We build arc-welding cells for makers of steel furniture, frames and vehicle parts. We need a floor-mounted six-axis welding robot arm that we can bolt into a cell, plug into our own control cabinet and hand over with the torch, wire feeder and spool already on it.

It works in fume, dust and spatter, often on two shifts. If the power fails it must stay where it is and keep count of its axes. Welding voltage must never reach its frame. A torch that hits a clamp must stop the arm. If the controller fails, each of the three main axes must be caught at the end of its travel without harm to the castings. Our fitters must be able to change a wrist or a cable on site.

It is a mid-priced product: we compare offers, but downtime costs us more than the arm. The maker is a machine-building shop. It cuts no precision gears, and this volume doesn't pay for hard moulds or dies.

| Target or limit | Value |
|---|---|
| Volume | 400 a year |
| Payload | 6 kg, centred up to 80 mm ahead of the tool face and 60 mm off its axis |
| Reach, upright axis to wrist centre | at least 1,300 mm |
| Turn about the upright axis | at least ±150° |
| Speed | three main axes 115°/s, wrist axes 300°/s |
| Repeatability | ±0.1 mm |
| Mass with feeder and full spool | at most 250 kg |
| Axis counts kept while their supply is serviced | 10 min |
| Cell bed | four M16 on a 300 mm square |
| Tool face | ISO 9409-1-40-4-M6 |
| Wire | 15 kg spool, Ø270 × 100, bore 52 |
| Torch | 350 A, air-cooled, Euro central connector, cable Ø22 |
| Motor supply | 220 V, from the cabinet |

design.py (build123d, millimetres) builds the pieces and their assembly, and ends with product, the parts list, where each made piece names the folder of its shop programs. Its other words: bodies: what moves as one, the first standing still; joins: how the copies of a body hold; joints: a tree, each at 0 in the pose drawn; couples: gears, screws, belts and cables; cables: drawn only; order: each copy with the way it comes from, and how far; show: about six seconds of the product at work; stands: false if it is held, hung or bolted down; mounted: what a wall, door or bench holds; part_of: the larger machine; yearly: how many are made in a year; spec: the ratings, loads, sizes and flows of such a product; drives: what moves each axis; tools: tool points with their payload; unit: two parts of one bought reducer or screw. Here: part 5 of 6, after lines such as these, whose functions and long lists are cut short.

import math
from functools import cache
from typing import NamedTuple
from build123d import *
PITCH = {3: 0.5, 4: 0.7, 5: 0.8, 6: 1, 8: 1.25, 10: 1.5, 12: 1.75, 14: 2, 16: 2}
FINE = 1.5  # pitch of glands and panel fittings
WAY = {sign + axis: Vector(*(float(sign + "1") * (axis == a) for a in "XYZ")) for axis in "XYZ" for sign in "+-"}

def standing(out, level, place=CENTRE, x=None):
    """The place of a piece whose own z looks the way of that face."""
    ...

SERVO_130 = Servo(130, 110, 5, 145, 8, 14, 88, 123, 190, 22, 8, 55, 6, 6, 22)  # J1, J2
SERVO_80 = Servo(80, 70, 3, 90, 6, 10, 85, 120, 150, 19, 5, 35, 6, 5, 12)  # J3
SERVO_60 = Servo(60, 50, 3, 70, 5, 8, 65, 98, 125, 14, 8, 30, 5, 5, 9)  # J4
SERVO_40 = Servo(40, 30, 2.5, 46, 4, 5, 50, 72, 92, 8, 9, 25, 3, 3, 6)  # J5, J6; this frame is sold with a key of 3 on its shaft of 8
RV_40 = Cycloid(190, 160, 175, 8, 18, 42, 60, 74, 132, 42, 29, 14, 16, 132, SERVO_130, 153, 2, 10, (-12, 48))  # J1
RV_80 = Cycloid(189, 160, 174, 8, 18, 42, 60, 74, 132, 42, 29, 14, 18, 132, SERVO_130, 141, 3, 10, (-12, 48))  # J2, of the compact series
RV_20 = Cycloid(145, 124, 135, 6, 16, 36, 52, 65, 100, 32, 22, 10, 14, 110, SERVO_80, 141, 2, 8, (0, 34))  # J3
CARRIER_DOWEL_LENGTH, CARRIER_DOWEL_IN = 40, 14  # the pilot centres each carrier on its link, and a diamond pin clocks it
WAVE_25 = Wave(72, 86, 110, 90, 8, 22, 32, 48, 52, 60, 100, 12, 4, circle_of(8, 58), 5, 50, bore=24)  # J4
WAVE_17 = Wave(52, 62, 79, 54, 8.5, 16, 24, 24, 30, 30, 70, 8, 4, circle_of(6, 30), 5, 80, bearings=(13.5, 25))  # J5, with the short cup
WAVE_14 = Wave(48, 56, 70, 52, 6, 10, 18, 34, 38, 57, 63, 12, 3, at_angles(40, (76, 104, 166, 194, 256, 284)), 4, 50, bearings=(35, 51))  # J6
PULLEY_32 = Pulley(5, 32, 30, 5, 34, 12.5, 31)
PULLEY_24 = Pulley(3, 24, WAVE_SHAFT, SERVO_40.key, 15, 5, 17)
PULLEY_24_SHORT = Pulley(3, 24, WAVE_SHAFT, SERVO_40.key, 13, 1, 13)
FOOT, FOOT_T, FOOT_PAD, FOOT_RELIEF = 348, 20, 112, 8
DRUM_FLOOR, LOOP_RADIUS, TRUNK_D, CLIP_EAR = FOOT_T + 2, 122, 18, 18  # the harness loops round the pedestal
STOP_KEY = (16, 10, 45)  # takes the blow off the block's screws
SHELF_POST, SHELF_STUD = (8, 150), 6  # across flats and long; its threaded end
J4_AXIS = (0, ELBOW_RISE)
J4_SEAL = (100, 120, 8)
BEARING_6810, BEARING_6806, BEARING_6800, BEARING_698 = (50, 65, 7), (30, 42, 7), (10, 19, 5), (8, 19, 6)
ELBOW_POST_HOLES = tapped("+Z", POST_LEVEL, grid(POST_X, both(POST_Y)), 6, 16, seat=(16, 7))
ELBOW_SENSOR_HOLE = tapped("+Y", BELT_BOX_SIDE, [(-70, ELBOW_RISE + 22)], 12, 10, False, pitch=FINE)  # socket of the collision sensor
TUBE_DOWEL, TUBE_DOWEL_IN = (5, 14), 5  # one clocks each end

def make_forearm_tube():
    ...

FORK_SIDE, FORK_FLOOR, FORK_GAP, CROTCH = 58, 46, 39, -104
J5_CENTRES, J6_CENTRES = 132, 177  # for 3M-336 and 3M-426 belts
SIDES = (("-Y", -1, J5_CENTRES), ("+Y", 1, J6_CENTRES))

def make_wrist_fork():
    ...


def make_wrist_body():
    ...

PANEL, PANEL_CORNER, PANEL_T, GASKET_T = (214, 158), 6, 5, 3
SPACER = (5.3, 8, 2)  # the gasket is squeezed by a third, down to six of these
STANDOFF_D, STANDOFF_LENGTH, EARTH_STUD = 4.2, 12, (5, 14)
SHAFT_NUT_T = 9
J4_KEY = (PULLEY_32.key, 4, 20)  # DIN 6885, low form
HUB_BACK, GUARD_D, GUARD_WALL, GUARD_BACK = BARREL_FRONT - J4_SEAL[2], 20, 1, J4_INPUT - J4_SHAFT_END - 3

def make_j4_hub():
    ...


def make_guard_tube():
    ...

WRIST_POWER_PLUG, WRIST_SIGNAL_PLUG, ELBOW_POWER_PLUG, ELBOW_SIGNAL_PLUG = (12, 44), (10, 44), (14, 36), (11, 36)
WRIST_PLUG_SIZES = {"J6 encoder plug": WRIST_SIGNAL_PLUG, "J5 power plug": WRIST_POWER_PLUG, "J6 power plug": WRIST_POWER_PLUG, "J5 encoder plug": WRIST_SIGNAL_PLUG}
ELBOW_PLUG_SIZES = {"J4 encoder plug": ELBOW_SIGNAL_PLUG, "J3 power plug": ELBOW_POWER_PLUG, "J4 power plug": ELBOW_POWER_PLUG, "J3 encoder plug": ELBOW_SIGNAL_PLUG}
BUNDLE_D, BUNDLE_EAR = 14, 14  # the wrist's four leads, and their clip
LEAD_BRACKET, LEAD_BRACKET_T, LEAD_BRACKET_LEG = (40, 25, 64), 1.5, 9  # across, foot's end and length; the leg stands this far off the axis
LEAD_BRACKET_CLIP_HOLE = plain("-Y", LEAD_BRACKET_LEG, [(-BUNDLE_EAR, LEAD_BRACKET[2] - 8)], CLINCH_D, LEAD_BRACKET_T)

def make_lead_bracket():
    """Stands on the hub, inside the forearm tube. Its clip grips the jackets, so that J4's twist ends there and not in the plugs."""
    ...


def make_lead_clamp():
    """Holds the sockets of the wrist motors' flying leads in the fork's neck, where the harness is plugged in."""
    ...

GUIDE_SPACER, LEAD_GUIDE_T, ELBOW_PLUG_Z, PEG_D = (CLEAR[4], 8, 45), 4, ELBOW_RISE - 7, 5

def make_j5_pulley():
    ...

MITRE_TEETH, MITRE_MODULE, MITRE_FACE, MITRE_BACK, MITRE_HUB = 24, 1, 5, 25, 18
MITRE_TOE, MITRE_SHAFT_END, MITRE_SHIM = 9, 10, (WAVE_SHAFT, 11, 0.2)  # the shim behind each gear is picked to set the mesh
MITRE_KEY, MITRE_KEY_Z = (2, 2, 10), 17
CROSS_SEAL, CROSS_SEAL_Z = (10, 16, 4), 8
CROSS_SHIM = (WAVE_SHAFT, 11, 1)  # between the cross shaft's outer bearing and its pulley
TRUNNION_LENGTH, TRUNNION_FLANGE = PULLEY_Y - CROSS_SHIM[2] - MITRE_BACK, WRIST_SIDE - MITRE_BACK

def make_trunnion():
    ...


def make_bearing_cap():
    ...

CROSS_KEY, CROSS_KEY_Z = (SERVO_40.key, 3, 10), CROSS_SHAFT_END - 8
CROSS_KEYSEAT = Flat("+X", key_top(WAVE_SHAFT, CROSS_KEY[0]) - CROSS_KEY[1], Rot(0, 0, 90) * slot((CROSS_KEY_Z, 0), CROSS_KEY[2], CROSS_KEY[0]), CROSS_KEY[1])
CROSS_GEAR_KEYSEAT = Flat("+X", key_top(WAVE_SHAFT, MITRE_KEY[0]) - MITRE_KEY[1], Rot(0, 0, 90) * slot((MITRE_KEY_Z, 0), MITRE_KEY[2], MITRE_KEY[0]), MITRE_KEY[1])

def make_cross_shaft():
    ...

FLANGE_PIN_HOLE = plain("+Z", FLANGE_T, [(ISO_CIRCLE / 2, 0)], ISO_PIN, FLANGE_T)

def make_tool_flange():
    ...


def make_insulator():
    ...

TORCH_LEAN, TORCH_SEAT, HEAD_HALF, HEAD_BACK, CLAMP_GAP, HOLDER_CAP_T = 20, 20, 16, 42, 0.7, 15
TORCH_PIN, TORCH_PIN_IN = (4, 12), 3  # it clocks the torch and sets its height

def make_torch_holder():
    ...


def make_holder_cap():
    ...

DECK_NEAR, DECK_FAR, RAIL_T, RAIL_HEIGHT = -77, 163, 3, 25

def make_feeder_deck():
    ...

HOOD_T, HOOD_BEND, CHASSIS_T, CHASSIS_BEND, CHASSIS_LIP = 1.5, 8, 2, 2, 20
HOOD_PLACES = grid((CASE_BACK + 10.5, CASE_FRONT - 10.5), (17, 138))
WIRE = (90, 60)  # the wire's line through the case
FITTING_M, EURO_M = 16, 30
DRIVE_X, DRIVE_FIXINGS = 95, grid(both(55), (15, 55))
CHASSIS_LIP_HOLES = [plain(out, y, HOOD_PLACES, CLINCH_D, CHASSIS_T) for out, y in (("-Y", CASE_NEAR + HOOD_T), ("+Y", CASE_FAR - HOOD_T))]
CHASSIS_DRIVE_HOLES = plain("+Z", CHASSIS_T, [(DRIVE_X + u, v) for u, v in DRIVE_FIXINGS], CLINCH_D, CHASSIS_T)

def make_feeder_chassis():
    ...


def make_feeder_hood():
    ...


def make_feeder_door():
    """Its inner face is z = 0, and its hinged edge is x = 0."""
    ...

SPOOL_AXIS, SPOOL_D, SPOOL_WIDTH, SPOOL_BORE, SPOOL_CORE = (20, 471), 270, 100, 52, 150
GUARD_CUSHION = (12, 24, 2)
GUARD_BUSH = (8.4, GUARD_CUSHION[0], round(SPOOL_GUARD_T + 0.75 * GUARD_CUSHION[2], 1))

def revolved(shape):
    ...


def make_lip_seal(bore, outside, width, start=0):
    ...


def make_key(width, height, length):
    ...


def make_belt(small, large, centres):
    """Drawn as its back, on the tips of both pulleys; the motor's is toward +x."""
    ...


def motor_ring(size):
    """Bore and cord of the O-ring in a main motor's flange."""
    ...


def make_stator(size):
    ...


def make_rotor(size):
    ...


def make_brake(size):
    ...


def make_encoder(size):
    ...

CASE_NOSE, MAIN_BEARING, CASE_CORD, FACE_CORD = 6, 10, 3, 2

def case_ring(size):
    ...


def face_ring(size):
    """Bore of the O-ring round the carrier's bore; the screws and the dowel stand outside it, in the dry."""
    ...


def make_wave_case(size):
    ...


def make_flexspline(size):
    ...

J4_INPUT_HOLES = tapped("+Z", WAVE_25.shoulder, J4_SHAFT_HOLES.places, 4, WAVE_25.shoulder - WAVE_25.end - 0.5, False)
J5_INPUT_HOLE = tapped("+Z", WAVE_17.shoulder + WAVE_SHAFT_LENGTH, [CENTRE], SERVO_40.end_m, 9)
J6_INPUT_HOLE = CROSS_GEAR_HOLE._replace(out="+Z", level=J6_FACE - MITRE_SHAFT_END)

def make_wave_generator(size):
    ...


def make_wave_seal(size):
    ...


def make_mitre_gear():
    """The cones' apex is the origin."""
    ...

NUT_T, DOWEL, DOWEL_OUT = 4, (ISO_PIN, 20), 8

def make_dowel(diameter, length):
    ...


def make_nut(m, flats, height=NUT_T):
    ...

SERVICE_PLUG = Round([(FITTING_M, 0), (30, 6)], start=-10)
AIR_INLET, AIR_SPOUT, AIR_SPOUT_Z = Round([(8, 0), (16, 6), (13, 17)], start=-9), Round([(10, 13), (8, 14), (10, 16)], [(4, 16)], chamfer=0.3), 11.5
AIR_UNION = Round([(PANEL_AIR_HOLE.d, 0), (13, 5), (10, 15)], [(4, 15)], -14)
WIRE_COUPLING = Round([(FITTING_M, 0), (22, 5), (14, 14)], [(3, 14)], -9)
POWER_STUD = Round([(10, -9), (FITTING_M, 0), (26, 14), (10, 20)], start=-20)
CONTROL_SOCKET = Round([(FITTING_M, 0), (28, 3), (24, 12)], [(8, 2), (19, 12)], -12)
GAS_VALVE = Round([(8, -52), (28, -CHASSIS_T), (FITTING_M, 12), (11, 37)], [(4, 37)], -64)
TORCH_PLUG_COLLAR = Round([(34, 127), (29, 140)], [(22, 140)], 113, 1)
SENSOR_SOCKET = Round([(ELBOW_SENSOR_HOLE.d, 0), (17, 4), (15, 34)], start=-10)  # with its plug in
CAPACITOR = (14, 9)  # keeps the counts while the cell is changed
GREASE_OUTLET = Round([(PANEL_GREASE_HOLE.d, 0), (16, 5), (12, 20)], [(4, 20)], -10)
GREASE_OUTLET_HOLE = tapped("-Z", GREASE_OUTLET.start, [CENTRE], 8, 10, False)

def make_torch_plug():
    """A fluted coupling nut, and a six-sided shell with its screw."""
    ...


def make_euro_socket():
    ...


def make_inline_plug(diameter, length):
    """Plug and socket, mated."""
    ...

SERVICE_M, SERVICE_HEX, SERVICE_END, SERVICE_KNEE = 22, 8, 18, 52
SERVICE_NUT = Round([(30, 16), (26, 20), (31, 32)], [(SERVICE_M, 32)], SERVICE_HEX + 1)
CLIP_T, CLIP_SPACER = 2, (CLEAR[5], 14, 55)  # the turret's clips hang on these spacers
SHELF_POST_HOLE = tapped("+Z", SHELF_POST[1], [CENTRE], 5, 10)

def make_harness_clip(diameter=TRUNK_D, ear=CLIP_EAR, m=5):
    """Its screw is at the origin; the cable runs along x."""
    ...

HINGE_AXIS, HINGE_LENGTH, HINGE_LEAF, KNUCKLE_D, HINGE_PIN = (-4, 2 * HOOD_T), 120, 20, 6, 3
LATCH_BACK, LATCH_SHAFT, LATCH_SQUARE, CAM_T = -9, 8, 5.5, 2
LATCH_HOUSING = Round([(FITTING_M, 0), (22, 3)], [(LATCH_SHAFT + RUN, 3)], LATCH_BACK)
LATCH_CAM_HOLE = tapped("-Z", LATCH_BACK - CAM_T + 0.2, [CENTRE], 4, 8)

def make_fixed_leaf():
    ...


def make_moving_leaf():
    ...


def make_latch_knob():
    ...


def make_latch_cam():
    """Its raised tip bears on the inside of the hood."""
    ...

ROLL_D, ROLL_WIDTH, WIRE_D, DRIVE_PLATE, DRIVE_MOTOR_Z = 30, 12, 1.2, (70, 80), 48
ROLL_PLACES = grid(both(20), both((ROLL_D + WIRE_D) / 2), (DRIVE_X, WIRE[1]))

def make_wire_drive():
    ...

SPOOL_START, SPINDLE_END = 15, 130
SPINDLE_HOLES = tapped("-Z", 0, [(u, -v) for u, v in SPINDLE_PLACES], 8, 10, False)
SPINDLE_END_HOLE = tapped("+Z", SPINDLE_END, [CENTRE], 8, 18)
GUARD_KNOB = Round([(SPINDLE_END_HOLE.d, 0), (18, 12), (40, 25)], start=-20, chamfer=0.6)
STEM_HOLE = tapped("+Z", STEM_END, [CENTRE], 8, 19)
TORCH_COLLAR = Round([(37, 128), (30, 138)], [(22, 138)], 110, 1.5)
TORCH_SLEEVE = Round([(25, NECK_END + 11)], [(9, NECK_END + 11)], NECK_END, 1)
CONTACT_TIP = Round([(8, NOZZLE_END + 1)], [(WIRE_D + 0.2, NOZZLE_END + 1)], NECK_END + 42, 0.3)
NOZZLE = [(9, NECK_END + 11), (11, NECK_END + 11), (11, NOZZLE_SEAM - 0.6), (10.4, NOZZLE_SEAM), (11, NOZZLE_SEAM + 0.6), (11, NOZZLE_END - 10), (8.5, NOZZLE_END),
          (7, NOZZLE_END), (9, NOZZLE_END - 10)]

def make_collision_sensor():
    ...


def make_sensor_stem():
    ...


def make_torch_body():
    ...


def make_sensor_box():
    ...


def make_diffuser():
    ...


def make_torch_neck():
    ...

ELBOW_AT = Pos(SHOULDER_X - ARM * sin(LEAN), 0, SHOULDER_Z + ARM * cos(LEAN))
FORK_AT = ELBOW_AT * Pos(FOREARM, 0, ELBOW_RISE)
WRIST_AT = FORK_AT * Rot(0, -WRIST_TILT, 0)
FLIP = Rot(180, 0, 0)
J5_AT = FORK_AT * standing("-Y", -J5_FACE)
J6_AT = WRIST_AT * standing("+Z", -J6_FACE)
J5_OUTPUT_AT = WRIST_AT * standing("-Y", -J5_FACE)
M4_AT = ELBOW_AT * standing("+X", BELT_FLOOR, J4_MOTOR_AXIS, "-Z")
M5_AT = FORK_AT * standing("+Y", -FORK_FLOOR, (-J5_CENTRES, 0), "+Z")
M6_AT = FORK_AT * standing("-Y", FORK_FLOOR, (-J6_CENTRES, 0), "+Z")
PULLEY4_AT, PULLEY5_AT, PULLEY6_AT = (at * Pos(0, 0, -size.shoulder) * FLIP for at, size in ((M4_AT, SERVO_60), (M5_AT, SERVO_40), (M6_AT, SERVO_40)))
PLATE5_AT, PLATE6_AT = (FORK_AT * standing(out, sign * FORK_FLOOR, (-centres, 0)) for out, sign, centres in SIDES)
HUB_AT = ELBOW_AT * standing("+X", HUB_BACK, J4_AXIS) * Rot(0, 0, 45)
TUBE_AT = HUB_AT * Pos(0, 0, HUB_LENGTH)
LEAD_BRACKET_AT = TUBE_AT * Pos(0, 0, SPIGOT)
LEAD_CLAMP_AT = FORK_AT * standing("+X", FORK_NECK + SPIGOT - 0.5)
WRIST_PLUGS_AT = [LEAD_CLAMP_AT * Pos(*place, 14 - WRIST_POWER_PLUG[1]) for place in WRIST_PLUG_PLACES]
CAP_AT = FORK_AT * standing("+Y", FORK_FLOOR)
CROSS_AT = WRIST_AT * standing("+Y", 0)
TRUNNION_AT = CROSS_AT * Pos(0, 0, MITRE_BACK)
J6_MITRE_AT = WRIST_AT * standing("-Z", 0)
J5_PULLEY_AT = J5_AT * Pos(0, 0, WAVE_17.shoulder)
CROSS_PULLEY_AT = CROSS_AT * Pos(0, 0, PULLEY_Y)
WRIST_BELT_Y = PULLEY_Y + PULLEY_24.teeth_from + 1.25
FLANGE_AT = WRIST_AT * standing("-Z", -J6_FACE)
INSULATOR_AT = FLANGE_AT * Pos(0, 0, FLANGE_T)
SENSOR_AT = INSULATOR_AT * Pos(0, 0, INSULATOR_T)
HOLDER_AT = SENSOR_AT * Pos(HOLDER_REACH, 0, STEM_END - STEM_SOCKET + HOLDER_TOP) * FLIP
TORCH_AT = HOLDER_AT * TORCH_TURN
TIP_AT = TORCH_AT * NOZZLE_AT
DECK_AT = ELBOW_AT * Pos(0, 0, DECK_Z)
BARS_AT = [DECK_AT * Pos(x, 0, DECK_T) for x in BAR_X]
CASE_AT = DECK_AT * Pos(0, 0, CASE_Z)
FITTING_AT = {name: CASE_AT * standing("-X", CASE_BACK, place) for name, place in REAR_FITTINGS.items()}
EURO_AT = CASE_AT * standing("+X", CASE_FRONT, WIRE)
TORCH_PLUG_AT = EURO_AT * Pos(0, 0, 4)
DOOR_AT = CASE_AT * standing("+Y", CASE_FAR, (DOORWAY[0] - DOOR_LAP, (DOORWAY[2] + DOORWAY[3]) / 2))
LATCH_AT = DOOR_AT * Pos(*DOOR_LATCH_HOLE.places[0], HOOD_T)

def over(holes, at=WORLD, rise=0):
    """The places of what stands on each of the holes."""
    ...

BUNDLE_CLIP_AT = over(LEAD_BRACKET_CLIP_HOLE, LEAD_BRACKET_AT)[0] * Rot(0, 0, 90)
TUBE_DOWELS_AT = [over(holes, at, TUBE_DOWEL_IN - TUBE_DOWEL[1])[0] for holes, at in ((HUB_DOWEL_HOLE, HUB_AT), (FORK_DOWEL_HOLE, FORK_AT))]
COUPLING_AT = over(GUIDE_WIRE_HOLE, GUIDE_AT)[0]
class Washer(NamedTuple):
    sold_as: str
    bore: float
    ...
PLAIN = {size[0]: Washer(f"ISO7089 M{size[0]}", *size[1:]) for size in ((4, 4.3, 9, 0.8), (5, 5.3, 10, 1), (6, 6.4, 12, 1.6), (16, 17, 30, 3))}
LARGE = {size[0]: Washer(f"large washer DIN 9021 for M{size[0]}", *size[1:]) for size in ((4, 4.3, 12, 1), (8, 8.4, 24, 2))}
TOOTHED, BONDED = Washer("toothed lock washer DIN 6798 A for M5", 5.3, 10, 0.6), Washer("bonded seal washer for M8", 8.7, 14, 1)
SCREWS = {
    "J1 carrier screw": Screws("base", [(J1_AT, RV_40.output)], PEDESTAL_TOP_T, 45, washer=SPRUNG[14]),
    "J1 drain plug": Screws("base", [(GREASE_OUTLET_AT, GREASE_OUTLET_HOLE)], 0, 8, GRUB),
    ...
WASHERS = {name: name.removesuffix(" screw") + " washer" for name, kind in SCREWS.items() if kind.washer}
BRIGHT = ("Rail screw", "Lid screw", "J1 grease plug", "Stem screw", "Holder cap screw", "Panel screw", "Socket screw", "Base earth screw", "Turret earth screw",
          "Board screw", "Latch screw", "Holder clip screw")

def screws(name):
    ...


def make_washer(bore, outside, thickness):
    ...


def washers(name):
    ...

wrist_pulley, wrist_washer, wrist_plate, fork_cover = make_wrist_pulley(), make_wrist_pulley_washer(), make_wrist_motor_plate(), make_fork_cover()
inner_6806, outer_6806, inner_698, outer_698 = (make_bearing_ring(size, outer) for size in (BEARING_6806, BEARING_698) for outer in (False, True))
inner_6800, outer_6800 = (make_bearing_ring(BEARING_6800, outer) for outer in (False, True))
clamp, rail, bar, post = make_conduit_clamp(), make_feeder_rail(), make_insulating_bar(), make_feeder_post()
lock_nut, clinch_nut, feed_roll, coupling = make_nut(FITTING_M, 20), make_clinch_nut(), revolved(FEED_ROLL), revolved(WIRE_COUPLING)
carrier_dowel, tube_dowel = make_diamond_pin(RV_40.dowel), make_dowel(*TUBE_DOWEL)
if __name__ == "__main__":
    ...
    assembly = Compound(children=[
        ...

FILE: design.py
        M4_AT * make_encoder(SERVO_60),  # Servo 60 encoder-1
        HUB_AT * make_lip_seal(*J4_SEAL),  # J4 lip seal-1
        HUB_AT * make_j4_hub(),  # J4 hub-1
        ELBOW_AT * standing("+X", GUARD_BACK, J4_AXIS) * make_guard_tube(),  # Guard tube-1
        LEAD_BRACKET_AT * make_lead_bracket(),  # Lead bracket-1
        over(LEAD_BRACKET_CLIP_HOLE, LEAD_BRACKET_AT, -LEAD_BRACKET_T)[0] * FLIP * clinch_nut,  # Bracket nut-1
        BUNDLE_CLIP_AT * make_harness_clip(BUNDLE_D, BUNDLE_EAR, 4),  # Bundle clip-1
        TUBE_AT * make_forearm_tube(),  # Forearm tube-1
        *[at * tube_dowel for at in TUBE_DOWELS_AT],  # Tube dowel

        FORK_AT * make_wrist_fork(),  # Wrist fork-1
        LEAD_CLAMP_AT * make_lead_clamp(),  # Lead clamp-1
        WRIST_PLUGS_AT[0] * make_inline_plug(*WRIST_SIGNAL_PLUG),  # J6 encoder plug-1
        WRIST_PLUGS_AT[1] * make_inline_plug(*WRIST_POWER_PLUG),  # J5 power plug-1
        WRIST_PLUGS_AT[2] * make_inline_plug(*WRIST_POWER_PLUG),  # J6 power plug-1
        WRIST_PLUGS_AT[3] * make_inline_plug(*WRIST_SIGNAL_PLUG),  # J5 encoder plug-1
        *[FORK_AT * standing(out, sign * FORK_SIDE) * fork_cover for out, sign, _ in SIDES],  # Fork cover
        *[at * wrist_plate for at in (PLATE5_AT, PLATE6_AT)],  # Wrist motor plate
        *[at * make_stator(SERVO_40) for at in (M5_AT, M6_AT)],  # Servo 40 stator
        *[at * make_rotor(SERVO_40) for at in (M5_AT, M6_AT)],  # Servo 40 rotor
        *[at * make_brake(SERVO_40) for at in (M5_AT, M6_AT)],  # Servo 40 brake
        *[at * make_encoder(SERVO_40) for at in (M5_AT, M6_AT)],  # Servo 40 encoder
        *[at * wrist_pulley for at in (PULLEY5_AT, PULLEY6_AT, CROSS_PULLEY_AT)],  # Wrist pulley
        J5_PULLEY_AT * make_j5_pulley(),  # J5 pulley-1
        *[at * Pos(0, 0, size.length) * wrist_washer for at, size in zip((PULLEY5_AT, PULLEY6_AT, CROSS_PULLEY_AT, J5_PULLEY_AT), (*[PULLEY_24] * 3, PULLEY_24_SHORT))],  # Wrist pulley washer
        FORK_AT * standing("-Y", -WRIST_BELT_Y, x="-X") * make_belt(PULLEY_24, PULLEY_24_SHORT, J5_CENTRES),  # J5 belt-1
        FORK_AT * standing("+Y", WRIST_BELT_Y, x="-X") * make_belt(PULLEY_24, PULLEY_24, J6_CENTRES),  # J6 belt-1
        J5_AT * make_wave_case(WAVE_17),  # Wave 17 case-1
        J5_OUTPUT_AT * make_flexspline(WAVE_17),  # Wave 17 flexspline-1
        J5_AT * make_wave_generator(WAVE_17),  # Wave 17 generator-1
        J5_AT * make_wave_seal(WAVE_17),  # Wave 17 lip seal-1
        *[J5_AT * Pos(0, 0, z) * inner_6800 for z in WAVE_17.bearings],  # Wave 17 inner ring
        *[J5_AT * Pos(0, 0, z) * outer_6800 for z in WAVE_17.bearings],  # Wave 17 outer ring
        CAP_AT * make_bearing_cap(),  # Bearing cap-1

        WRIST_AT * make_wrist_body(),  # Wrist body-1
        TRUNNION_AT * make_trunnion(),  # Trunnion-1
        *[TRUNNION_AT * Pos(0, 0, z) * inner_698 for z in (0, TRUNNION_LENGTH - BEARING_698[2])],  # Bearing 698 inner
        *[TRUNNION_AT * Pos(0, 0, z) * outer_698 for z in (0, TRUNNION_LENGTH - BEARING_698[2])],  # Bearing 698 outer
        CROSS_AT * make_cross_shaft(),  # Cross shaft-1
        CROSS_PULLEY_AT * Pos(0, 0, -CROSS_SHIM[2]) * make_washer(*CROSS_SHIM),  # Cross shim-1
        TRUNNION_AT * make_lip_seal(*CROSS_SEAL, CROSS_SEAL_Z),  # Cross shaft seal-1
        CROSS_AT * standing("+X", CROSS_KEYSEAT.level, (0, CROSS_KEY_Z), "+Z") * make_key(*CROSS_KEY),  # Cross shaft key-1
        *[at * make_mitre_gear() for at in (CROSS_AT, J6_MITRE_AT)],  # Mitre gear
        *[at * Pos(0, 0, MITRE_BACK - MITRE_SHIM[2]) * make_washer(*MITRE_SHIM) for at in (CROSS_AT, J6_MITRE_AT)],  # Mitre shim
        *[at * standing("+X", CROSS_GEAR_KEYSEAT.level, (0, MITRE_KEY_Z), "+Z") * make_key(*MITRE_KEY) for at in (CROSS_AT, J6_MITRE_AT)],  # Mitre key
        J6_AT * make_wave_case(WAVE_14),  # Wave 14 case-1
        J6_AT * make_flexspline(WAVE_14),  # Wave 14 flexspline-1
        J6_AT * make_wave_generator(WAVE_14),  # Wave 14 generator-1
        J6_AT * make_wave_seal(WAVE_14),  # Wave 14 lip seal-1
        *[J6_AT * Pos(0, 0, z) * inner_6800 for z in WAVE_14.bearings],  # Wave 14 inner ring
        *[J6_AT * Pos(0, 0, z) * outer_6800 for z in WAVE_14.bearings],  # Wave 14 outer ring

        FLANGE_AT * make_tool_flange(),  # Tool flange-1
        over(FLANGE_PIN_HOLE, FLANGE_AT, DOWEL_OUT - DOWEL[1])[0] * make_dowel(*DOWEL),  # Dowel-1
        INSULATOR_AT * make_insulator(),  # Insulator-1
        SENSOR_AT * make_collision_sensor(),  # Collision sensor-1
        SENSOR_AT * make_sensor_stem(),  # Sensor stem-1
        SENSOR_AT * make_sensor_box(),  # Sensor switch box-1
        HOLDER_AT * make_torch_holder(),  # Torch holder-1
        TORCH_AT * standing("+X", TORCH_SEAT / 2) * make_holder_cap(),  # Holder cap-1
        TORCH_AT * standing("+X", TORCH_PIN_IN - TORCH_SEAT / 2 - TORCH_PIN[1]) * make_dowel(*TORCH_PIN),  # Torch pin-1
        TORCH_AT * make_torch_body(),  # Torch body-1
        TORCH_AT * revolved(TORCH_COLLAR),  # Torch collar-1
        TORCH_AT * make_torch_neck(),  # Torch neck-1
        TIP_AT * revolved(TORCH_SLEEVE),  # Torch sleeve-1
        TIP_AT * make_diffuser(),  # Gas diffuser-1
        TIP_AT * revolved(CONTACT_TIP),  # Contact tip-1
        TIP_AT * revolved(NOZZLE),  # Gas nozzle-1

        *[place * post for place in over(ELBOW_POST_HOLES, ELBOW_AT)],  # Feeder post
        DECK_AT * make_feeder_deck(),  # Feeder deck-1
        *[DECK_AT * standing("-Y", y) * rail for y in (DECK_NEAR, DECK_FAR + RAIL_T)],  # Feeder rail
        *[at * bar for at in BARS_AT],  # Insulating bar
        CASE_AT * make_feeder_chassis(),  # Feeder chassis-1
        *[place * FLIP * clinch_nut for holes in (*CHASSIS_LIP_HOLES, CHASSIS_DRIVE_HOLES) for place in over(holes, CASE_AT, -CHASSIS_T)],  # Clinch nut
        CASE_AT * make_feeder_hood(),  # Feeder hood-1

        DOOR_AT * make_feeder_door(),  # Feeder door-1
        DOOR_AT * make_fixed_leaf(),  # Hinge fixed leaf-1
        DOOR_AT * make_moving_leaf(),  # Hinge moving leaf-1
        LATCH_AT * revolved(LATCH_HOUSING),  # Latch housing-1
        LATCH_AT * Pos(0, 0, -HOOD_T - NUT_T) * lock_nut,  # Latch nut-1
        LATCH_AT * make_latch_knob(),  # Latch knob-1
        LATCH_AT * make_latch_cam(),  # Latch cam-1
        CASE_AT * make_wire_drive(),  # Wire drive-1
        *[CASE_AT * standing("+Y", WIRE[0] - ROLL_WIDTH / 2, place) * feed_roll for place in ROLL_PLACES],  # Feed roll
        *[at * coupling for at in (FITTING_AT["inlet"], COUPLING_AT)],  # Wire coupling
        FITTING_AT["valve"] * revolved(GAS_VALVE),  # Gas valve-1
        FITTING_AT["stud"] * revolved(POWER_STUD),  # Power stud-1
        FITTING_AT["control"] * revolved(CONTROL_SOCKET),  # Control socket-1
        *[at * Pos(0, 0, 0 if name == "valve" else -CHASSIS_T - NUT_T) * lock_nut for name, at in FITTING_AT.items()],  # Fitting nut
        EURO_AT * make_euro_socket(),  # Euro socket-1
        EURO_AT * Pos(0, 0, -CHASSIS_T - NUT_T) * make_nut(EURO_M, 36),  # Euro socket nut-1
        TORCH_PLUG_AT * make_torch_plug(),  # Torch plug-1
        TORCH_PLUG_AT * revolved(TORCH_PLUG_COLLAR),  # Torch plug collar-1

        *[screw for screw in screws("J1 carrier screw")],  # J1 carrier screw
        *[washer for washer in washers("J1 carrier screw")],  # J1 carrier washer
        *[screw for screw in screws("J1 drain plug")],  # J1 drain plug
        *[screw for screw in screws("J1 stop screw")],  # J1 stop screw
        *[screw for screw in screws("Panel screw")],  # Panel screw
        *[screw for screw in screws("Socket screw")],  # Socket screw
        *[screw for screw in screws("Board screw")],  # Board screw
        *[screw for screw in screws("Base earth screw")],  # Base earth screw
        *[washer for washer in washers("Base earth screw")],  # Base earth washer
        *[screw for screw in screws("Clip screw")],  # Clip screw
        *[screw for screw in screws("Shelf screw")],  # Shelf screw
        *[screw for screw in screws("Turret clip screw")],  # Turret clip screw
        *[screw for screw in screws("Turret earth screw")],  # Turret earth screw
        *[washer for washer in washers("Turret earth screw")],  # Turret earth washer
        *[screw for screw in screws("J1 case screw")],  # J1 case screw
        *[screw for screw in screws("J2 case screw")],  # J2 case screw
        *[screw for screw in screws("J1 motor screw")],  # J1 motor screw
        *[screw for screw in screws("J2 motor screw")],  # J2 motor screw
        *[screw for screw in screws("J2 stop screw")],  # J2 stop screw
        *[screw for screw in screws("Lid screw")],  # Lid screw
        *[screw for screw in screws("Junction screw")],  # Junction screw
        *[screw for screw in screws("Turret conduit screw")],  # Turret conduit screw
        *[screw for screw in screws("Turret clamp screw")],  # Turret clamp screw
        *[screw for screw in screws("J1 grease plug")],  # J1 grease plug
        *[washer for washer in washers("J1 grease plug")],  # J1 grease plug washer
        *[screw for screw in screws("Turret plug")],  # Turret plug
        *[screw for screw in screws("Eye plug")],  # Eye plug
        *[screw for screw in screws("Spool bracket screw")],  # Spool bracket screw
        *[screw for screw in screws("Spindle screw")],  # Spindle screw
        *[screw for screw in screws("Guide screw")],  # Guide screw
        *[screw for screw in screws("J1 gear screw")],  # J1 gear screw
        *[screw for screw in screws("J2 gear screw")],  # J2 gear screw
        *[screw for screw in screws("J3 gear screw")],  # J3 gear screw
        *[screw for screw in screws("J2 carrier screw")],  # J2 carrier screw
        *[washer for washer in washers("J2 carrier screw")],  # J2 carrier washer
        *[screw for screw in screws("J3 carrier screw")],  # J3 carrier screw
        *[washer for washer in washers("J3 carrier screw")],  # J3 carrier washer
        *[screw for screw in screws("Arm clamp screw")],  # Arm clamp screw
        *[screw for screw in screws("Arm grease plug")],  # Arm grease plug
        *[screw for screw in screws("J3 case screw")],  # J3 case screw
        *[screw for screw in screws("J3 motor screw")],  # J3 motor screw
        *[screw for screw in screws("J3 stop screw")],  # J3 stop screw
        *[screw for screw in screws("J3 grease plug")],  # J3 grease plug
        *[screw for screw in screws("J4 case screw")],  # J4 case screw
        *[screw for screw in screws("J4 plate screw")],  # J4 plate screw
        *[washer for washer in washers("J4 plate screw")],  # J4 plate washer
        *[screw for screw in screws("J4 motor screw")],  # J4 motor screw
        *[washer for washer in washers("J4 motor screw")],  # J4 motor washer
        *[screw for screw in screws("Tail cover screw")],  # Tail cover screw
        *[screw for screw in screws("Lead guide screw")],  # Lead guide screw
        *[screw for screw in screws("Elbow conduit screw")],  # Elbow conduit screw
        *[screw for screw in screws("Post screw")],  # Post screw
        *[screw for screw in screws("Rail screw")],  # Rail screw
        *[screw for screw in screws("Chassis screw")],  # Chassis screw
        *[screw for screw in screws("Wire drive screw")],  # Wire drive screw
        *[screw for screw in screws("Hood screw")],  # Hood screw
        *[screw for screw in screws("Latch screw")],  # Latch screw
        *[washer for washer in washers("Latch screw")],  # Latch washer
        *[screw for screw in screws("J4 shaft screw")],  # J4 shaft screw
        *[screw for screw in screws("J4 pulley screw")],  # J4 pulley screw
        *[screw for screw in screws("Hub screw")],  # Hub screw
        *[screw for screw in screws("Lead bracket screw")],  # Lead bracket screw
        *[screw for screw in screws("Bundle clip screw")],  # Bundle clip screw
        *[screw for screw in screws("Tube root screw")],  # Tube root screw
        *[screw for screw in screws("Tube neck screw")],  # Tube neck screw
        *[screw for screw in screws("Fork clip screw")],  # Fork clip screw
        *[screw for screw in screws("J5 case screw")],  # J5 case screw
        *[screw for screw in screws("Bearing cap screw")],  # Bearing cap screw
        *[screw for screw in screws("Wrist plate screw")],  # Wrist plate screw
        *[washer for washer in washers("Wrist plate screw")],  # Wrist plate washer
        *[screw for screw in screws("J5 motor screw")],  # J5 motor screw
        *[washer for washer in washers("J5 motor screw")],  # J5 motor washer
        *[screw for screw in screws("J6 motor screw")],  # J6 motor screw
        *[washer for washer in washers("J6 motor screw")],  # J6 motor washer
        *[screw for screw in screws("Fork cover screw")],  # Fork cover screw
        *[screw for screw in screws("J5 motor pulley screw")],  # J5 motor pulley screw
        *[screw for screw in screws("J6 motor pulley screw")],  # J6 motor pulley screw
        *[screw for screw in screws("J5 pulley screw")],  # J5 pulley screw
        *[screw for screw in screws("Cross pulley screw")],  # Cross pulley screw
        *[screw for screw in screws("Cross gear screw")],  # Cross gear screw
        *[washer for washer in washers("Cross gear screw")],  # Cross gear washer
        *[screw for screw in screws("J6 gear screw")],  # J6 gear screw
        *[washer for washer in washers("J6 gear screw")],  # J6 gear washer
        *[screw for screw in screws("J5 output screw")],  # J5 output screw
        *[screw for screw in screws("Trunnion screw")],  # Trunnion screw
        *[screw for screw in screws("J6 case screw")],  # J6 case screw
        *[screw for screw in screws("Wrist grease plug")],  # Wrist grease plug
        *[screw for screw in screws("Flange screw")],  # Flange screw
        *[screw for screw in screws("Insulator screw")],  # Insulator screw
        *[washer for washer in washers("Insulator screw")],  # Insulator washer
        *[screw for screw in screws("Sensor screw")],  # Sensor screw
        *[screw for screw in screws("Stem screw")],  # Stem screw
        *[screw for screw in screws("Holder cap screw")],  # Holder cap screw
        *[screw for screw in screws("Holder clip screw")],  # Holder clip screw
    ])


# ================================================================ the product
ORANGE, BLACK = "#e0761c paint", "#1b1b1c paint"
IRON, DUCTILE, CAST_ALLOY, ALLOY, SHEET, PLATE, C45 = "cast iron", "ductile iron", "aluminium A356", "aluminium 6061-T6", "steel DC01", "mild steel S235", "steel C45"


def made(name, material, finish):
    return {name: {"folder": name.lower().replace(" ", "_"), "material": material, "finish": finish}}


def bought(name, sold_as, material, finish, grams, *threads, **words):
    return {name: {"bought": sold_as, "material": material, "finish": finish, "grams": grams, **({"threads": sum(threads, [])} if threads else {}), **words}}


def female(holes):
    return [{"male": False, "d": holes.d, "pitch": holes.pitch, "from": list(at.position), "to": list((at * Pos(0, 0, -holes.depth)).position)} for at in over(holes)]


def thread(d, pitch, z0, z1, male=True):
    return [{"male": male, "d": d, "pitch": pitch, "from": [0, 0, z0], "to": [0, 0, z1]}]


def washer_piece(name, washer):
    return {name: {"bought": washer.sold_as}} if washer in PLAIN.values() else bought(name, washer.sold_as, "steel", "zinc steel", washer.grams)


def servo(size, rating, grams):
    name, sold_as = f"Servo {size.frame}", f"AC servomotor 220 V {rating} 3000 rpm (5000 at most), {size.frame} frame, with shaft seal, 24 V brake and 17-bit absolute encoder"
    sold_as += ", on flying leads" * (size == SERVO_40)
    return {**bought(f"{name} stator", sold_as, "steel", BLACK, 0.63 * grams), **bought(f"{name} rotor", sold_as, "steel", "steel", 0.17 * grams, female(size.shaft_end)),
            **bought(f"{name} brake", sold_as, "steel", BLACK, 0.15 * grams), **bought(f"{name} encoder", sold_as, "aluminium", BLACK, 0.05 * grams)}


def cycloid(size, model, grams):
    name, sold_as = f"Reducer {model}", f"cycloidal reducer RV-{model}, {size.ratio}:1"
    return {**bought(f"{name} case", sold_as, "steel", "blackened steel", 0.39 * grams), **bought(f"{name} carrier", sold_as, "steel", "steel", 0.51 * grams, female(size.output)),
            **bought(f"{name} bearing", sold_as, "steel", "steel", 0.03 * grams), **bought(f"{name} input gear", sold_as, "steel", "steel", 0.035 * grams),
            **bought(f"{name} lip seal", sold_as, "rubber NBR", "black rubber", 0.005 * grams),
            f"{name} case ring": {"bought": "ORING {:g}x{:g}".format(*case_ring(size))}, f"{name} face ring": {"bought": f"ORING {face_ring(size)}x{FACE_CORD}"}}


def wave(size, model, grams, build, *input_threads):
    name, sold_as = f"Wave {model}", f"strain wave reducer, size {model}, {size.ratio}:1, with crossed-roller bearing, {build}"
    rings = {**bought(f"{name} inner ring", sold_as, "steel", "steel", 1.6), **bought(f"{name} outer ring", sold_as, "steel", "steel", 3.6)} if size.bearings else {}
    return {**bought(f"{name} case", sold_as, "steel", "steel", 0.53 * grams), **bought(f"{name} flexspline", sold_as, "steel", "steel", 0.38 * grams, female(size.output_holes)),
            **bought(f"{name} generator", sold_as, "steel", "steel", 0.085 * grams, *input_threads),
            **bought(f"{name} lip seal", sold_as, "rubber NBR", "black rubber", 0.005 * grams), **rings}


TORCH, SENSOR = "robot MIG/MAG torch 350 A, air-cooled, 22 degree neck", "torch collision sensor with 24 V break contact"
WIRE_DRIVE, SPOOL_HUB = "four-roll wire drive with insulating frame and DC gearmotor 24 V 80 W", "spool hub with friction brake"
HINGE, LATCH = f"weld-on butt hinge, {HINGE_LENGTH} long", "quarter-turn latch with wing knob and wave spring, M16 x 1.5"
ANGLED_PLUG = "angled signal plug with captive coupling nut M22 x 1, 24 V"
PIECES = [
    made("Base", IRON, BLACK), made("Turret", DUCTILE, ORANGE), made("Lower arm", DUCTILE, ORANGE), made("Elbow housing", CAST_ALLOY, ORANGE),
    made("Tail cover", CAST_ALLOY, ORANGE), made("Forearm tube", CAST_ALLOY, ORANGE), made("Wrist fork", CAST_ALLOY, ORANGE), made("Fork cover", CAST_ALLOY, ORANGE),
    made("Wrist body", CAST_ALLOY, ORANGE), made("Connector panel", PLATE, BLACK), made("Panel gasket", "foam", "black rubber"), made("Battery board", "FR4", "green"),
    made("J1 stop block", PLATE, "blackened steel"), made("J2 stop block", PLATE, "blackened steel"), made("Stop pad", "TPU", "black rubber"),
    made("J2 buffer", "TPU", "#3a3a3c plastic"), made("J3 stop block", PLATE, ORANGE), made("J3 buffer", "TPU", "#e0761c plastic"),
    made("Harness shelf", "stainless steel 304", "stainless steel"), made("Lead bracket", SHEET, "zinc steel"), made("J4 distance ring", ALLOY, "aluminium"),
    made("Turret lid", PLATE, ORANGE), made("Lead guide", "acetal (POM)", "black plastic"), made("Rating plate", "stainless steel 304", "stainless steel"),
    made("Stop pin", "alloy steel 42CrMo4", "blackened steel"), made("Stop sleeve", "TPU", "black rubber"), made("Lead clamp", "rubber NBR", "black rubber"),
    made("Conduit clamp", SHEET, BLACK), made("Zero plate", "stainless steel 304", "stainless steel"), made("J4 motor plate", PLATE, "blackened steel"),
    made("J4 drive shaft", C45, "steel"), made("J4 hub", ALLOY, ORANGE), made("Guard tube", ALLOY, "aluminium"), made("J4 motor pulley", ALLOY, "aluminium"),
    made("J4 shaft pulley", ALLOY, "aluminium"), made("Wrist pulley", ALLOY, "aluminium"), made("J5 pulley", ALLOY, "aluminium"),
    made("J4 pulley washer", SHEET, "zinc steel"), made("Wrist pulley washer", SHEET, "zinc steel"),
    made("Wrist motor plate", PLATE, "blackened steel"), made("Trunnion", C45, "steel"), made("Bearing cap", ALLOY, "aluminium"), made("Cross shaft", C45, "steel"),
    made("Tool flange", C45, "nickel"), made("Insulator", "phenolic laminate", "black plastic"), made("Torch holder", ALLOY, "aluminium"), made("Holder cap", ALLOY, "aluminium"),
    made("Feeder post", ALLOY, ORANGE), made("Feeder deck", PLATE, BLACK), made("Feeder rail", PLATE, BLACK), made("Insulating bar", "acetal (POM)", "black plastic"),
    made("Feeder chassis", SHEET, BLACK), made("Feeder hood", SHEET, ORANGE), made("Spool bracket", PLATE, BLACK), made("Wire guide", "acetal (POM)", "black plastic"),
    made("Spool guard", "PC", "#e9e9ec plastic"), made("Feeder door", SHEET, ORANGE),

    servo(SERVO_130, "1.5 kW 4.8 N m", 10000), servo(SERVO_80, "750 W 2.4 N m", 3800), servo(SERVO_60, "200 W 0.64 N m", 1500), servo(SERVO_40, "100 W 0.32 N m", 800),
    cycloid(RV_40, "40E", 9300), cycloid(RV_80, "80N", 9300), cycloid(RV_20, "20E", 4700),
    wave(WAVE_25, 25, 1500, "hollow shaft", female(J4_INPUT_HOLES)),
    wave(WAVE_17, 17, 640, "short cup, keyed input shaft in two sealed bearings", female(J5_INPUT_HOLE)),
    wave(WAVE_14, 14, 600, "keyed input shaft in two sealed bearings", female(J6_INPUT_HOLE)),
    {"Servo 130 ring": {"bought": "ORING {}x{}".format(*motor_ring(SERVO_130))}, "Servo 80 ring": {"bought": "ORING {}x{}".format(*motor_ring(SERVO_80))},
     "Bearing 698 inner": {"bought": "BEARING 698"}, "Bearing 698 outer": {"bought": "BEARING 698"}, "Gland": {"bought": "GLAND M12"}, "Power gland": {"bought": "GLAND M16"},
     "Standoff": {"bought": f"STANDOFF M3x{STANDOFF_LENGTH}"}, "Earth stud": {"bought": "STUD M{}x{}".format(*EARTH_STUD)}, "Earth nut": {"bought": "ISO4032 M5"},
     "Clinch nut": {"bought": "CLINCH M4"}, "Bracket nut": {"bought": "CLINCH M4"}},
    {name: {"bought": "ISO2338 {}x{}".format(*size)} for name, size in (("Dowel", DOWEL), ("Tube dowel", TUBE_DOWEL), ("Torch pin", TORCH_PIN))},
    *[bought(name, f"diamond locating pin {size.dowel} x {CARRIER_DOWEL_LENGTH} with collar, shank p6, head g6, hardened and ground", "steel", "steel", grams)
      for name, size, grams in (("Carrier dowel", RV_40, 22), ("J3 dowel", RV_20, 14))],
    *[washer_piece(washer, SCREWS[name].washer) for name, washer in WASHERS.items()], washer_piece("Earth washer", TOOTHED), washer_piece("Anchor washer", PLAIN[16]),
    bought("Anchor", "anchor screw M16 with socket head, class 12.9", "steel", "blackened steel", 80, thread(16, PITCH[16], 0, -FOOT_T - PLAIN[16].thickness), hosted=True),
    washer_piece("Panel spacer", Washer("spacer ring {} x {} x {}".format(*SPACER), *SPACER)),
    washer_piece("Guide spacer", Washer("spacer sleeve {} x {} x {}".format(*GUIDE_SPACER), *GUIDE_SPACER)),
    washer_piece("Clip spacer", Washer("spacer sleeve {} x {} x {}".format(*CLIP_SPACER), *CLIP_SPACER)),
    washer_piece("Guard bush", Washer("spacer ring {} x {} x {}".format(*GUARD_BUSH), *GUARD_BUSH)), washer_piece("Guard washer", LARGE[8]),
    washer_piece("Cross shim", Washer("shim ring {} x {} x {}".format(*CROSS_SHIM), *CROSS_SHIM)),
    washer_piece("Mitre shim", Washer("shim ring {} x {} x {}".format(*MITRE_SHIM), *MITRE_SHIM)),
    {name: {"bought": f"{kind.standard} M{kind.m}x{kind.length}", "finish": "zinc steel" if name in BRIGHT else "blackened steel"} for name, kind in SCREWS.items()},
    bought("Bearing 6806 inner", "thin ball bearing 61806-2RS, 30 x 42 x 7", "steel", "steel", 10),
    bought("Bearing 6806 outer", "thin ball bearing 61806-2RS, 30 x 42 x 7", "steel", "steel", 16),
    bought("Bearing 6810 inner", "thin ball bearing 61810-2RS, 50 x 65 x 7", "steel", "steel", 20),
    bought("Bearing 6810 outer", "thin ball bearing 61810-2RS, 50 x 65 x 7", "steel", "steel", 32),
    bought("J4 lip seal", "radial shaft seal {} x {} x {}".format(*J4_SEAL), "rubber NBR", "black rubber", 40),
    bought("Cross shaft seal", "radial shaft seal {} x {} x {}".format(*CROSS_SEAL), "rubber NBR", "black rubber", 1.5),
    bought("J4 belt", "timing belt HTD 340-5M-15", "rubber CR", "black rubber", 20), bought("J5 belt", "timing belt HTD 336-3M-9", "rubber CR", "black rubber", 8),
    bought("J6 belt", "timing belt HTD 426-3M-9", "rubber CR", "black rubber", 10),
    bought("J4 key", "parallel key DIN 6885 A {} x {} x {}".format(*J4_KEY), "steel", "steel", 3),
    bought("Cross shaft key", "parallel key DIN 6885 A {} x {} x {}".format(*CROSS_KEY), "steel", "steel", 0.65),
    bought("Mitre key", "parallel key DIN 6885 A {} x {} x {}".format(*MITRE_KEY), "steel", "steel", 0.3),
    bought("J1 stop key", "parallel key DIN 6885 A {} x {} x {}".format(*STOP_KEY), "steel", "steel", 52),
    bought("J4 shaft nut", "lock nut KMK6 with locking insert, M30 x 1.5", "steel", "steel", 55, thread(PULLEY_32.bore, FINE, 0, SHAFT_NUT_T, False)),
    bought("Mitre gear", f"hardened mitre gear, module {MITRE_MODULE}, {MITRE_TEETH} teeth, with keyway", "steel", "blackened steel", 28),
    bought("Panel socket", "heavy-duty connector, size 16B bulkhead housing with 40 contacts, coded, 500 V 16 A", "aluminium", "grey paint", 260),
    bought("Battery holder", "panel holder for one AA cell, with leads and plug, M20 x 1.5", "PA6", "black plastic", 12, thread(20, FINE, 0, -PANEL_T), thread(20, FINE, 3, 11)),
    bought("Battery cap", "sealed screw cap of the cell holder, with contact spring", "PA6", "black plastic", 6, thread(20, FINE, 3, 11, False)),
    bought("Battery cell", "lithium thionyl chloride primary cell ER14505, size AA, 3.6 V 2.6 Ah", "steel", "grey paint", 18),
    bought("Backup capacitor", "double-layer capacitor 0.47 F 5.5 V, {} x {}, for soldering".format(*CAPACITOR), "aluminium", "black plastic", 3),
    bought("Earth lug", "ring terminal M5, 4 mm2", "copper", "tin", 2),
    bought("Harness clip", f"cushioned P-clip, cable clamp for {TRUNK_D}", "steel", "zinc steel", 9),
    bought("Bundle clip", f"cushioned P-clip, cable clamp for {BUNDLE_D}", "steel", "zinc steel", 6),
    bought("Shelf post", f"hexagon spacer M5 x {SHELF_POST[1]}, male and female", "steel", "zinc steel", 64, thread(5, PITCH[5], 0, -SHELF_STUD), female(SHELF_POST_HOLE)),
    bought("Junction block", "potted harness junction with 13 plugs, each with a key code of its own, and an air coupling, 500 V 16 A", "PA6", "black plastic", 330),
    bought("Conduit elbow", "flanged elbow for corrugated conduit 40", "PA6", "black plastic", 55),
    bought("Conduit swivel", "flanged swivel fitting for corrugated conduit 40", "PA6", "black plastic", 25),
    bought("Motor grommet", "split strain-relief grommet 23", "rubber NBR", "black rubber", 4),
    bought("Wrist grommet", "split strain-relief grommet 20", "rubber NBR", "black rubber", 3),
    *[bought(name, f"inline power plug with socket, size {size[0]}, 3 poles, earth and brake pair, 250 V {amps} A, key code {code}", "PA6", "black plastic", grams)
      for name, size, amps, code, grams in (("J3 power plug", ELBOW_POWER_PLUG, 10, "A", 12), ("J4 power plug", ELBOW_POWER_PLUG, 10, "B", 12),
                                            ("J5 power plug", WRIST_POWER_PLUG, 4, "A", 9), ("J6 power plug", WRIST_POWER_PLUG, 4, "B", 9))],
    *[bought(name, f"shielded inline signal plug with socket, size {size[0]}, 8 poles, 30 V 2 A, key code {code}", "PA6", "grey plastic", 7)
      for name, size, code in (("J3 encoder plug", ELBOW_SIGNAL_PLUG, "A"), ("J4 encoder plug", ELBOW_SIGNAL_PLUG, "B"),
                               ("J5 encoder plug", WRIST_SIGNAL_PLUG, "A"), ("J6 encoder plug", WRIST_SIGNAL_PLUG, "B"))],
    bought("Plug clip", f"push-mount clip for {ELBOW_POWER_PLUG[0]}", "PA6", "white plastic", 1.5),
    bought("Small plug clip", f"push-mount clip for {ELBOW_SIGNAL_PLUG[0]}", "PA6", "white plastic", 1.2),
    bought("Sensor socket", "sensor socket M12 x 1.5 with its plug, 4 poles, 24 V", "brass", "nickel", 28, thread(ELBOW_SENSOR_HOLE.d, FINE, 0, SENSOR_SOCKET.start)),
    bought("Grease elbow", "push-in elbow M8 for hose 6", "brass", "nickel", 35, thread(8, PITCH[8], 0, -10)),
    bought("Grease outlet", "push-in bulkhead fitting M12 x 1.5 for hose 6, with M8 port", "brass", "nickel", 24, thread(12, FINE, 0, GREASE_OUTLET.start),
           female(GREASE_OUTLET_HOLE)),
    bought("Service plug", "blanking plug M16 x 1.5", "PA6", "black plastic", 7, thread(FITTING_M, FINE, 0, SERVICE_PLUG.start)),
    bought("Air inlet", "self-sealing push-in elbow M8 for tube 4, with a tube socket in its stem, 10 bar", "brass", "blackened steel", 18, thread(8, PITCH[8], 0, AIR_INLET.start)),
    bought("Air union", "self-sealing push-in bulkhead union M8 for tube 4, 10 bar", "brass", "nickel", 12, thread(8, PITCH[8], 0, AIR_UNION.start)),
    bought("Service socket", "straight signal socket M16 x 1.5 with coupling thread M22 x 1, 24 V", "zinc", "chrome", 35, thread(FITTING_M, FINE, 0, -10),
           thread(SERVICE_M, 1, SERVICE_HEX, SERVICE_END)),
    bought("Angled plug", ANGLED_PLUG, "zinc", "chrome", 60), bought("Angled plug nut", ANGLED_PLUG, "zinc", "chrome", 25, thread(SERVICE_M, 1, SERVICE_NUT.start, SERVICE_END, False)),
    bought("Guard knob", "star knob 40 with stud M8 x 20", "PA6", "black plastic", 28, thread(8, PITCH[8], 0, GUARD_KNOB.start)),
    bought("Guard cushion", "rubber washer {} x {} x {}".format(*GUARD_CUSHION), "rubber EPDM", "black rubber", 0.8),
    bought("Spool hub spindle", SPOOL_HUB, "aluminium", "black plastic", 260, female(SPINDLE_HOLES), female(SPINDLE_END_HOLE)),
    bought("Spool hub sleeve", SPOOL_HUB, "PA6", "black plastic", 220, thread(50, 3, SPOOL_START + SPOOL_WIDTH, SPINDLE_END - 2)),
    bought("Spool hub nut", "spool hub nut M50 x 3", "PA6", "black plastic", 30, thread(50, 3, 0, 11, False)),
    bought("Wire spool", "spool of welding wire ER70S-6 1.2, 15 kg", "PS", "#23262c plastic", 700),
    bought("Wire coil", "spool of welding wire ER70S-6 1.2, 15 kg", "steel", "copper", 15000),
    bought("Collision sensor", SENSOR, "aluminium", "#d9d9d6 paint", 480), bought("Sensor stem", SENSOR, "steel", "blackened steel", 30, female(STEM_HOLE)),
    bought("Sensor switch box", SENSOR, "PA6", "black plastic", 20),
    bought("Torch body", TORCH, "brass", "black plastic", 380), bought("Torch collar", TORCH, "PA6", "white plastic", 20), bought("Torch neck", TORCH, "copper", "chrome", 170),
    bought("Torch sleeve", TORCH, "bakelite", "black plastic", 8), bought("Gas diffuser", TORCH, "brass", "brass", 28), bought("Contact tip", TORCH, "copper", "copper", 13),
    bought("Gas nozzle", TORCH, "copper", "copper", 65),
    bought("Torch plug", "Euro central torch plug with kink guard", "brass", "black plastic", 240, thread(EURO_M, FINE, 0, 14, False)),
    bought("Torch plug collar", "Euro central torch plug with kink guard", "PA6", "white plastic", 15),
    bought("Wire drive", WIRE_DRIVE, "PA6-GF30", "black plastic", 2150), bought("Feed roll", WIRE_DRIVE, "steel", "steel", 55),
    bought("Wire coupling", "insulated quick coupling for wire conduit, M16 x 1.5", "PA6", "black plastic", 6, thread(FITTING_M, FINE, 0, WIRE_COUPLING.start)),
    bought("Gas valve", "solenoid gas valve 24 V 6 W with M16 x 1.5 neck", "brass", "brass", 150, thread(FITTING_M, FINE, -CHASSIS_T, 12)),
    bought("Power stud", "insulated welding current terminal 400 A, M16 x 1.5", "brass", "black plastic", 80, thread(FITTING_M, FINE, 0, -9)),
    bought("Control socket", "round control socket, 7 poles, 24 V 10 A, M16 x 1.5", "zinc", "chrome", 30, thread(FITTING_M, FINE, 0, CONTROL_SOCKET.start)),
    bought("Fitting nut", "lock nut M16 x 1.5", "brass", "brass", 5, thread(FITTING_M, FINE, 0, NUT_T, False)),
    bought("Euro socket", "Euro central torch socket 400 A with insulating flange and gas nipple", "brass", "black plastic", 230, thread(EURO_M, FINE, 0, -14),
           thread(EURO_M, FINE, 4, 18)),
    bought("Euro socket nut", "lock nut M30 x 1.5", "brass", "brass", 14, thread(EURO_M, FINE, 0, NUT_T, False)),
    bought("Hinge fixed leaf", HINGE, "steel", ORANGE, 42), bought("Hinge moving leaf", HINGE, "steel", ORANGE, 34),
    bought("Latch housing", LATCH, "zinc", "chrome", 14, thread(FITTING_M, FINE, 0, LATCH_BACK)), bought("Latch knob", LATCH, "zinc", "black plastic", 20, female(LATCH_CAM_HOLE)),
    bought("Latch nut", "lock nut M16 x 1.5", "brass", "brass", 5, thread(FITTING_M, FINE, 0, NUT_T, False)),
    bought("Latch cam", "offset cam for a quarter-turn latch", "steel", "zinc steel", 10),
]


def copies(name, *numbers):
    return [f"{name}-{k}" for k in numbers or (range(1, len(SCREWS[name].places) + 1) if name in SCREWS else [1])]


def each(*names):
    return [copy for name in names for copy in copies(name)]


def motor(frame, k=1, rotor=False):
    return [f"Servo {frame} {part}-{k}" for part in ("stator", "brake", "encoder", "rotor")[:3 + rotor]]


def reducer_case(model):
    return [f"Reducer {model} case-1", f"Reducer {model} lip seal-1", *copies(f"Reducer {model} bearing", 1, 2)]


def wave_unit(model, size):
    rings = [f"Wave {model} {ring} ring-{k + 1}" for ring in ("inner", "outer") for k in range(len(size.bearings))]
    return each(*(f"Wave {model} {part}" for part in ("case", "lip seal", "flexspline", "generator"))) + rings


def fasteners(body):
    names = [name for name, kind in SCREWS.items() if kind.body == body]
    return each(*names) + [copy for name in names if name in WASHERS for copy in copies(WASHERS[name], *range(1, len(SCREWS[name].places) + 1))]


CLINCH_NUTS = copies("Clinch nut", *range(1, 2 * len(HOOD_PLACES) + len(DRIVE_FIXINGS) + 1))
PLUG_CLIPS, ELBOW_PLUGS, WRIST_PLUGS = ["Small plug clip-1", *copies("Plug clip", 1, 2), "Small plug clip-2"], each(*ELBOW_PLUG_SIZES), each(*WRIST_PLUG_SIZES)
BODIES = {
    "base": ["Base-1", "Reducer 40E carrier-1", "Reducer 40E face ring-1", "Carrier dowel-1"],

    "turret": ["Turret-1", *reducer_case("40E"), *reducer_case("80N"), *each("Reducer 40E case ring", "Reducer 80N case ring"), *motor(130, 1), *motor(130, 2),
               *copies("Servo 130 ring", 1, 2), "Earth stud-2", "Earth washer-2", "Earth nut-2", *copies("Earth lug", 2, 4), "Wire coupling-2",
               *each("J2 stop block", "Turret lid", "Junction block", "Conduit elbow", "Conduit clamp", "Spool bracket", "Wire guide", "Spool hub spindle", "Spool guard"),
               *each("Guard bush", "Guard cushion", "Guard washer", "Guard knob"), *copies("J2 buffer", 1, 2), *copies("Harness clip", 3, 4), *copies("Clip spacer", 1, 2)],
    "spool": each("Spool hub sleeve", "Spool hub nut", "Wire spool", "Wire coil"),
    "J1 rotor": ["Servo 130 rotor-1", "Reducer 40E input gear-1"],
    "J2 rotor": ["Servo 130 rotor-2", "Reducer 80N input gear-1"],
    "lower arm": [*each("Lower arm", "Reducer 80N carrier", "Reducer 80N face ring", "Reducer 20E carrier", "Reducer 20E face ring", "J3 dowel", "Stop pin", "Stop sleeve"),
                  "Carrier dowel-2", *copies("Conduit clamp", 2, 3)],
    "elbow": ["Elbow housing-1", *reducer_case("20E"), *motor(80), *motor(60), *copies("Gland", 1, 2), *copies("Power gland", 1, 2),
              *copies("J3 buffer", 1, 2), *copies("Guide spacer", 1, 2, 3), *PLUG_CLIPS, *ELBOW_PLUGS, *CLINCH_NUTS,
              *each("J3 stop block", "Angled plug", "Angled plug nut", "Bearing 6810 outer", "J4 distance ring"),
              *each("Reducer 20E case ring", "Servo 80 ring", "Tail cover", "Service plug", "Air inlet", "Service socket", "Wave 25 case", "Wave 25 lip seal", "Bearing 6806 outer",
                    "J4 belt", "J4 motor plate", "J4 lip seal", "Conduit swivel", "Zero plate", "Rating plate", "Motor grommet", "Wrist grommet", "Lead guide", "Sensor socket"),
              *copies("Feeder post", 1, 2, 3, 4), *copies("Feeder rail", 1, 2), *copies("Insulating bar", 1, 2), *copies("Feed roll", 1, 2, 3, 4),
              *copies("Fitting nut", 1, 2, 3, 4),
              *each("Feeder deck", "Feeder chassis", "Feeder hood", "Wire drive", "Wire coupling", "Gas valve", "Power stud", "Control socket", "Euro socket", "Euro socket nut",
                    "Torch plug", "Torch plug collar", "Hinge fixed leaf")],
    "door": each("Feeder door", "Hinge moving leaf", "Latch housing", "Latch nut"),
    "latch": each("Latch knob", "Latch cam"),
    "J3 rotor": ["Servo 80 rotor-1", "Reducer 20E input gear-1"],
    "J4 rotor": each("Servo 60 rotor", "J4 motor pulley", "J4 pulley washer"),
    "J4 shaft": each("Wave 25 generator", "J4 drive shaft", "J4 key", "J4 shaft nut", "Bearing 6810 inner", "Bearing 6806 inner", "J4 shaft pulley"),
    "forearm": [*each("Forearm tube", "Wave 25 flexspline", "J4 hub", "Guard tube", "Wrist fork", "Lead clamp", "J5 belt", "J6 belt", "Wave 17 case", "Wave 17 lip seal",
                      "Bearing cap", "Lead bracket", "Bracket nut", "Bundle clip"), "Bearing 6806 outer-2", "Wave 17 outer ring-2", *copies("Tube dowel", 1, 2), *WRIST_PLUGS,
                *copies("Fork cover", 1, 2), *copies("Wrist motor plate", 1, 2), *motor(40, 1), *motor(40, 2)],
    "J5 rotor": ["Servo 40 rotor-1", "Wrist pulley-1", "Wrist pulley washer-1"],
    "J6 rotor": ["Servo 40 rotor-2", "Wrist pulley-2", "Wrist pulley washer-2"],
    "J5 input": ["Wave 17 generator-1", *copies("Wave 17 inner ring", 1, 2), "J5 pulley-1", "Wrist pulley washer-4"],
    "wrist": [*each("Wrist body", "Wave 17 flexspline", "Wave 17 outer ring", "Trunnion", "Cross shaft seal", "Wave 14 case", "Wave 14 lip seal"), "Bearing 6806 inner-2",
              *copies("Bearing 698 outer", 1, 2), *copies("Wave 14 outer ring", 1, 2)],
    "cross shaft": [*each("Cross shaft", "Cross shaft key", "Mitre gear", "Mitre key", "Mitre shim", "Cross shim"), "Wrist pulley-3", "Wrist pulley washer-3", *copies("Bearing 698 inner", 1, 2)],
    "J6 input": ["Wave 14 generator-1", *copies("Wave 14 inner ring", 1, 2), "Mitre gear-2", "Mitre shim-2", "Mitre key-2"],
    "flange": each("Tool flange", "Wave 14 flexspline", "Dowel", "Insulator", "Collision sensor", "Sensor stem", "Sensor switch box", "Torch holder", "Holder cap", "Torch pin",
                   "Torch body", "Torch collar", "Torch neck", "Torch sleeve", "Gas diffuser", "Contact tip", "Gas nozzle"),
}


def point(at, x=0, y=0, z=0):
    return [round(v, 3) for v in (at * Pos(x, y, z)).position]


def way(at, out="+Z"):
    return [round(v, 6) for v in (at * Pos(WAY[out])).position - at.position]


def hinge(name, on, moves, at, out="+Z", **words):
    return {"name": name, "type": "hinge", "on": on, "moves": moves, "at": point(at), "axis": way(at, out), **words}


def put(names, at, out="+Z", travel=60):
    return {"put": names, "from": way(at, out), "travel": travel}


def screw_in(*names):
    """One step for each face that the screws go into, and one before it for their washers."""
    steps = []
    for name in names:
        kind, done = SCREWS[name], 0
        for at, holes in kind.seats:
            numbers = range(done + 1, done + len(holes.places) + 1)
            steps += [put(copies(piece, *numbers), at, holes.out, kind.length + 30) for piece in (WASHERS.get(name), name) if piece]
            done += len(holes.places)
    return steps


def screw_along_tube(name):
    """Each screw is laid in beside the forearm tube, then run home."""
    kind = SCREWS[name]
    return [{"put": [copy], "path": [[(kind.length + 1) * v for v in way(at)], [0, *(2 * v for v in point(FORK_AT.inverse() * at)[1:])]]}
            for copy, at in zip(copies(name), kind.places)]


def group(name, first, *steps):
    return {"group": name, "steps": [{"put": first}, *steps]}
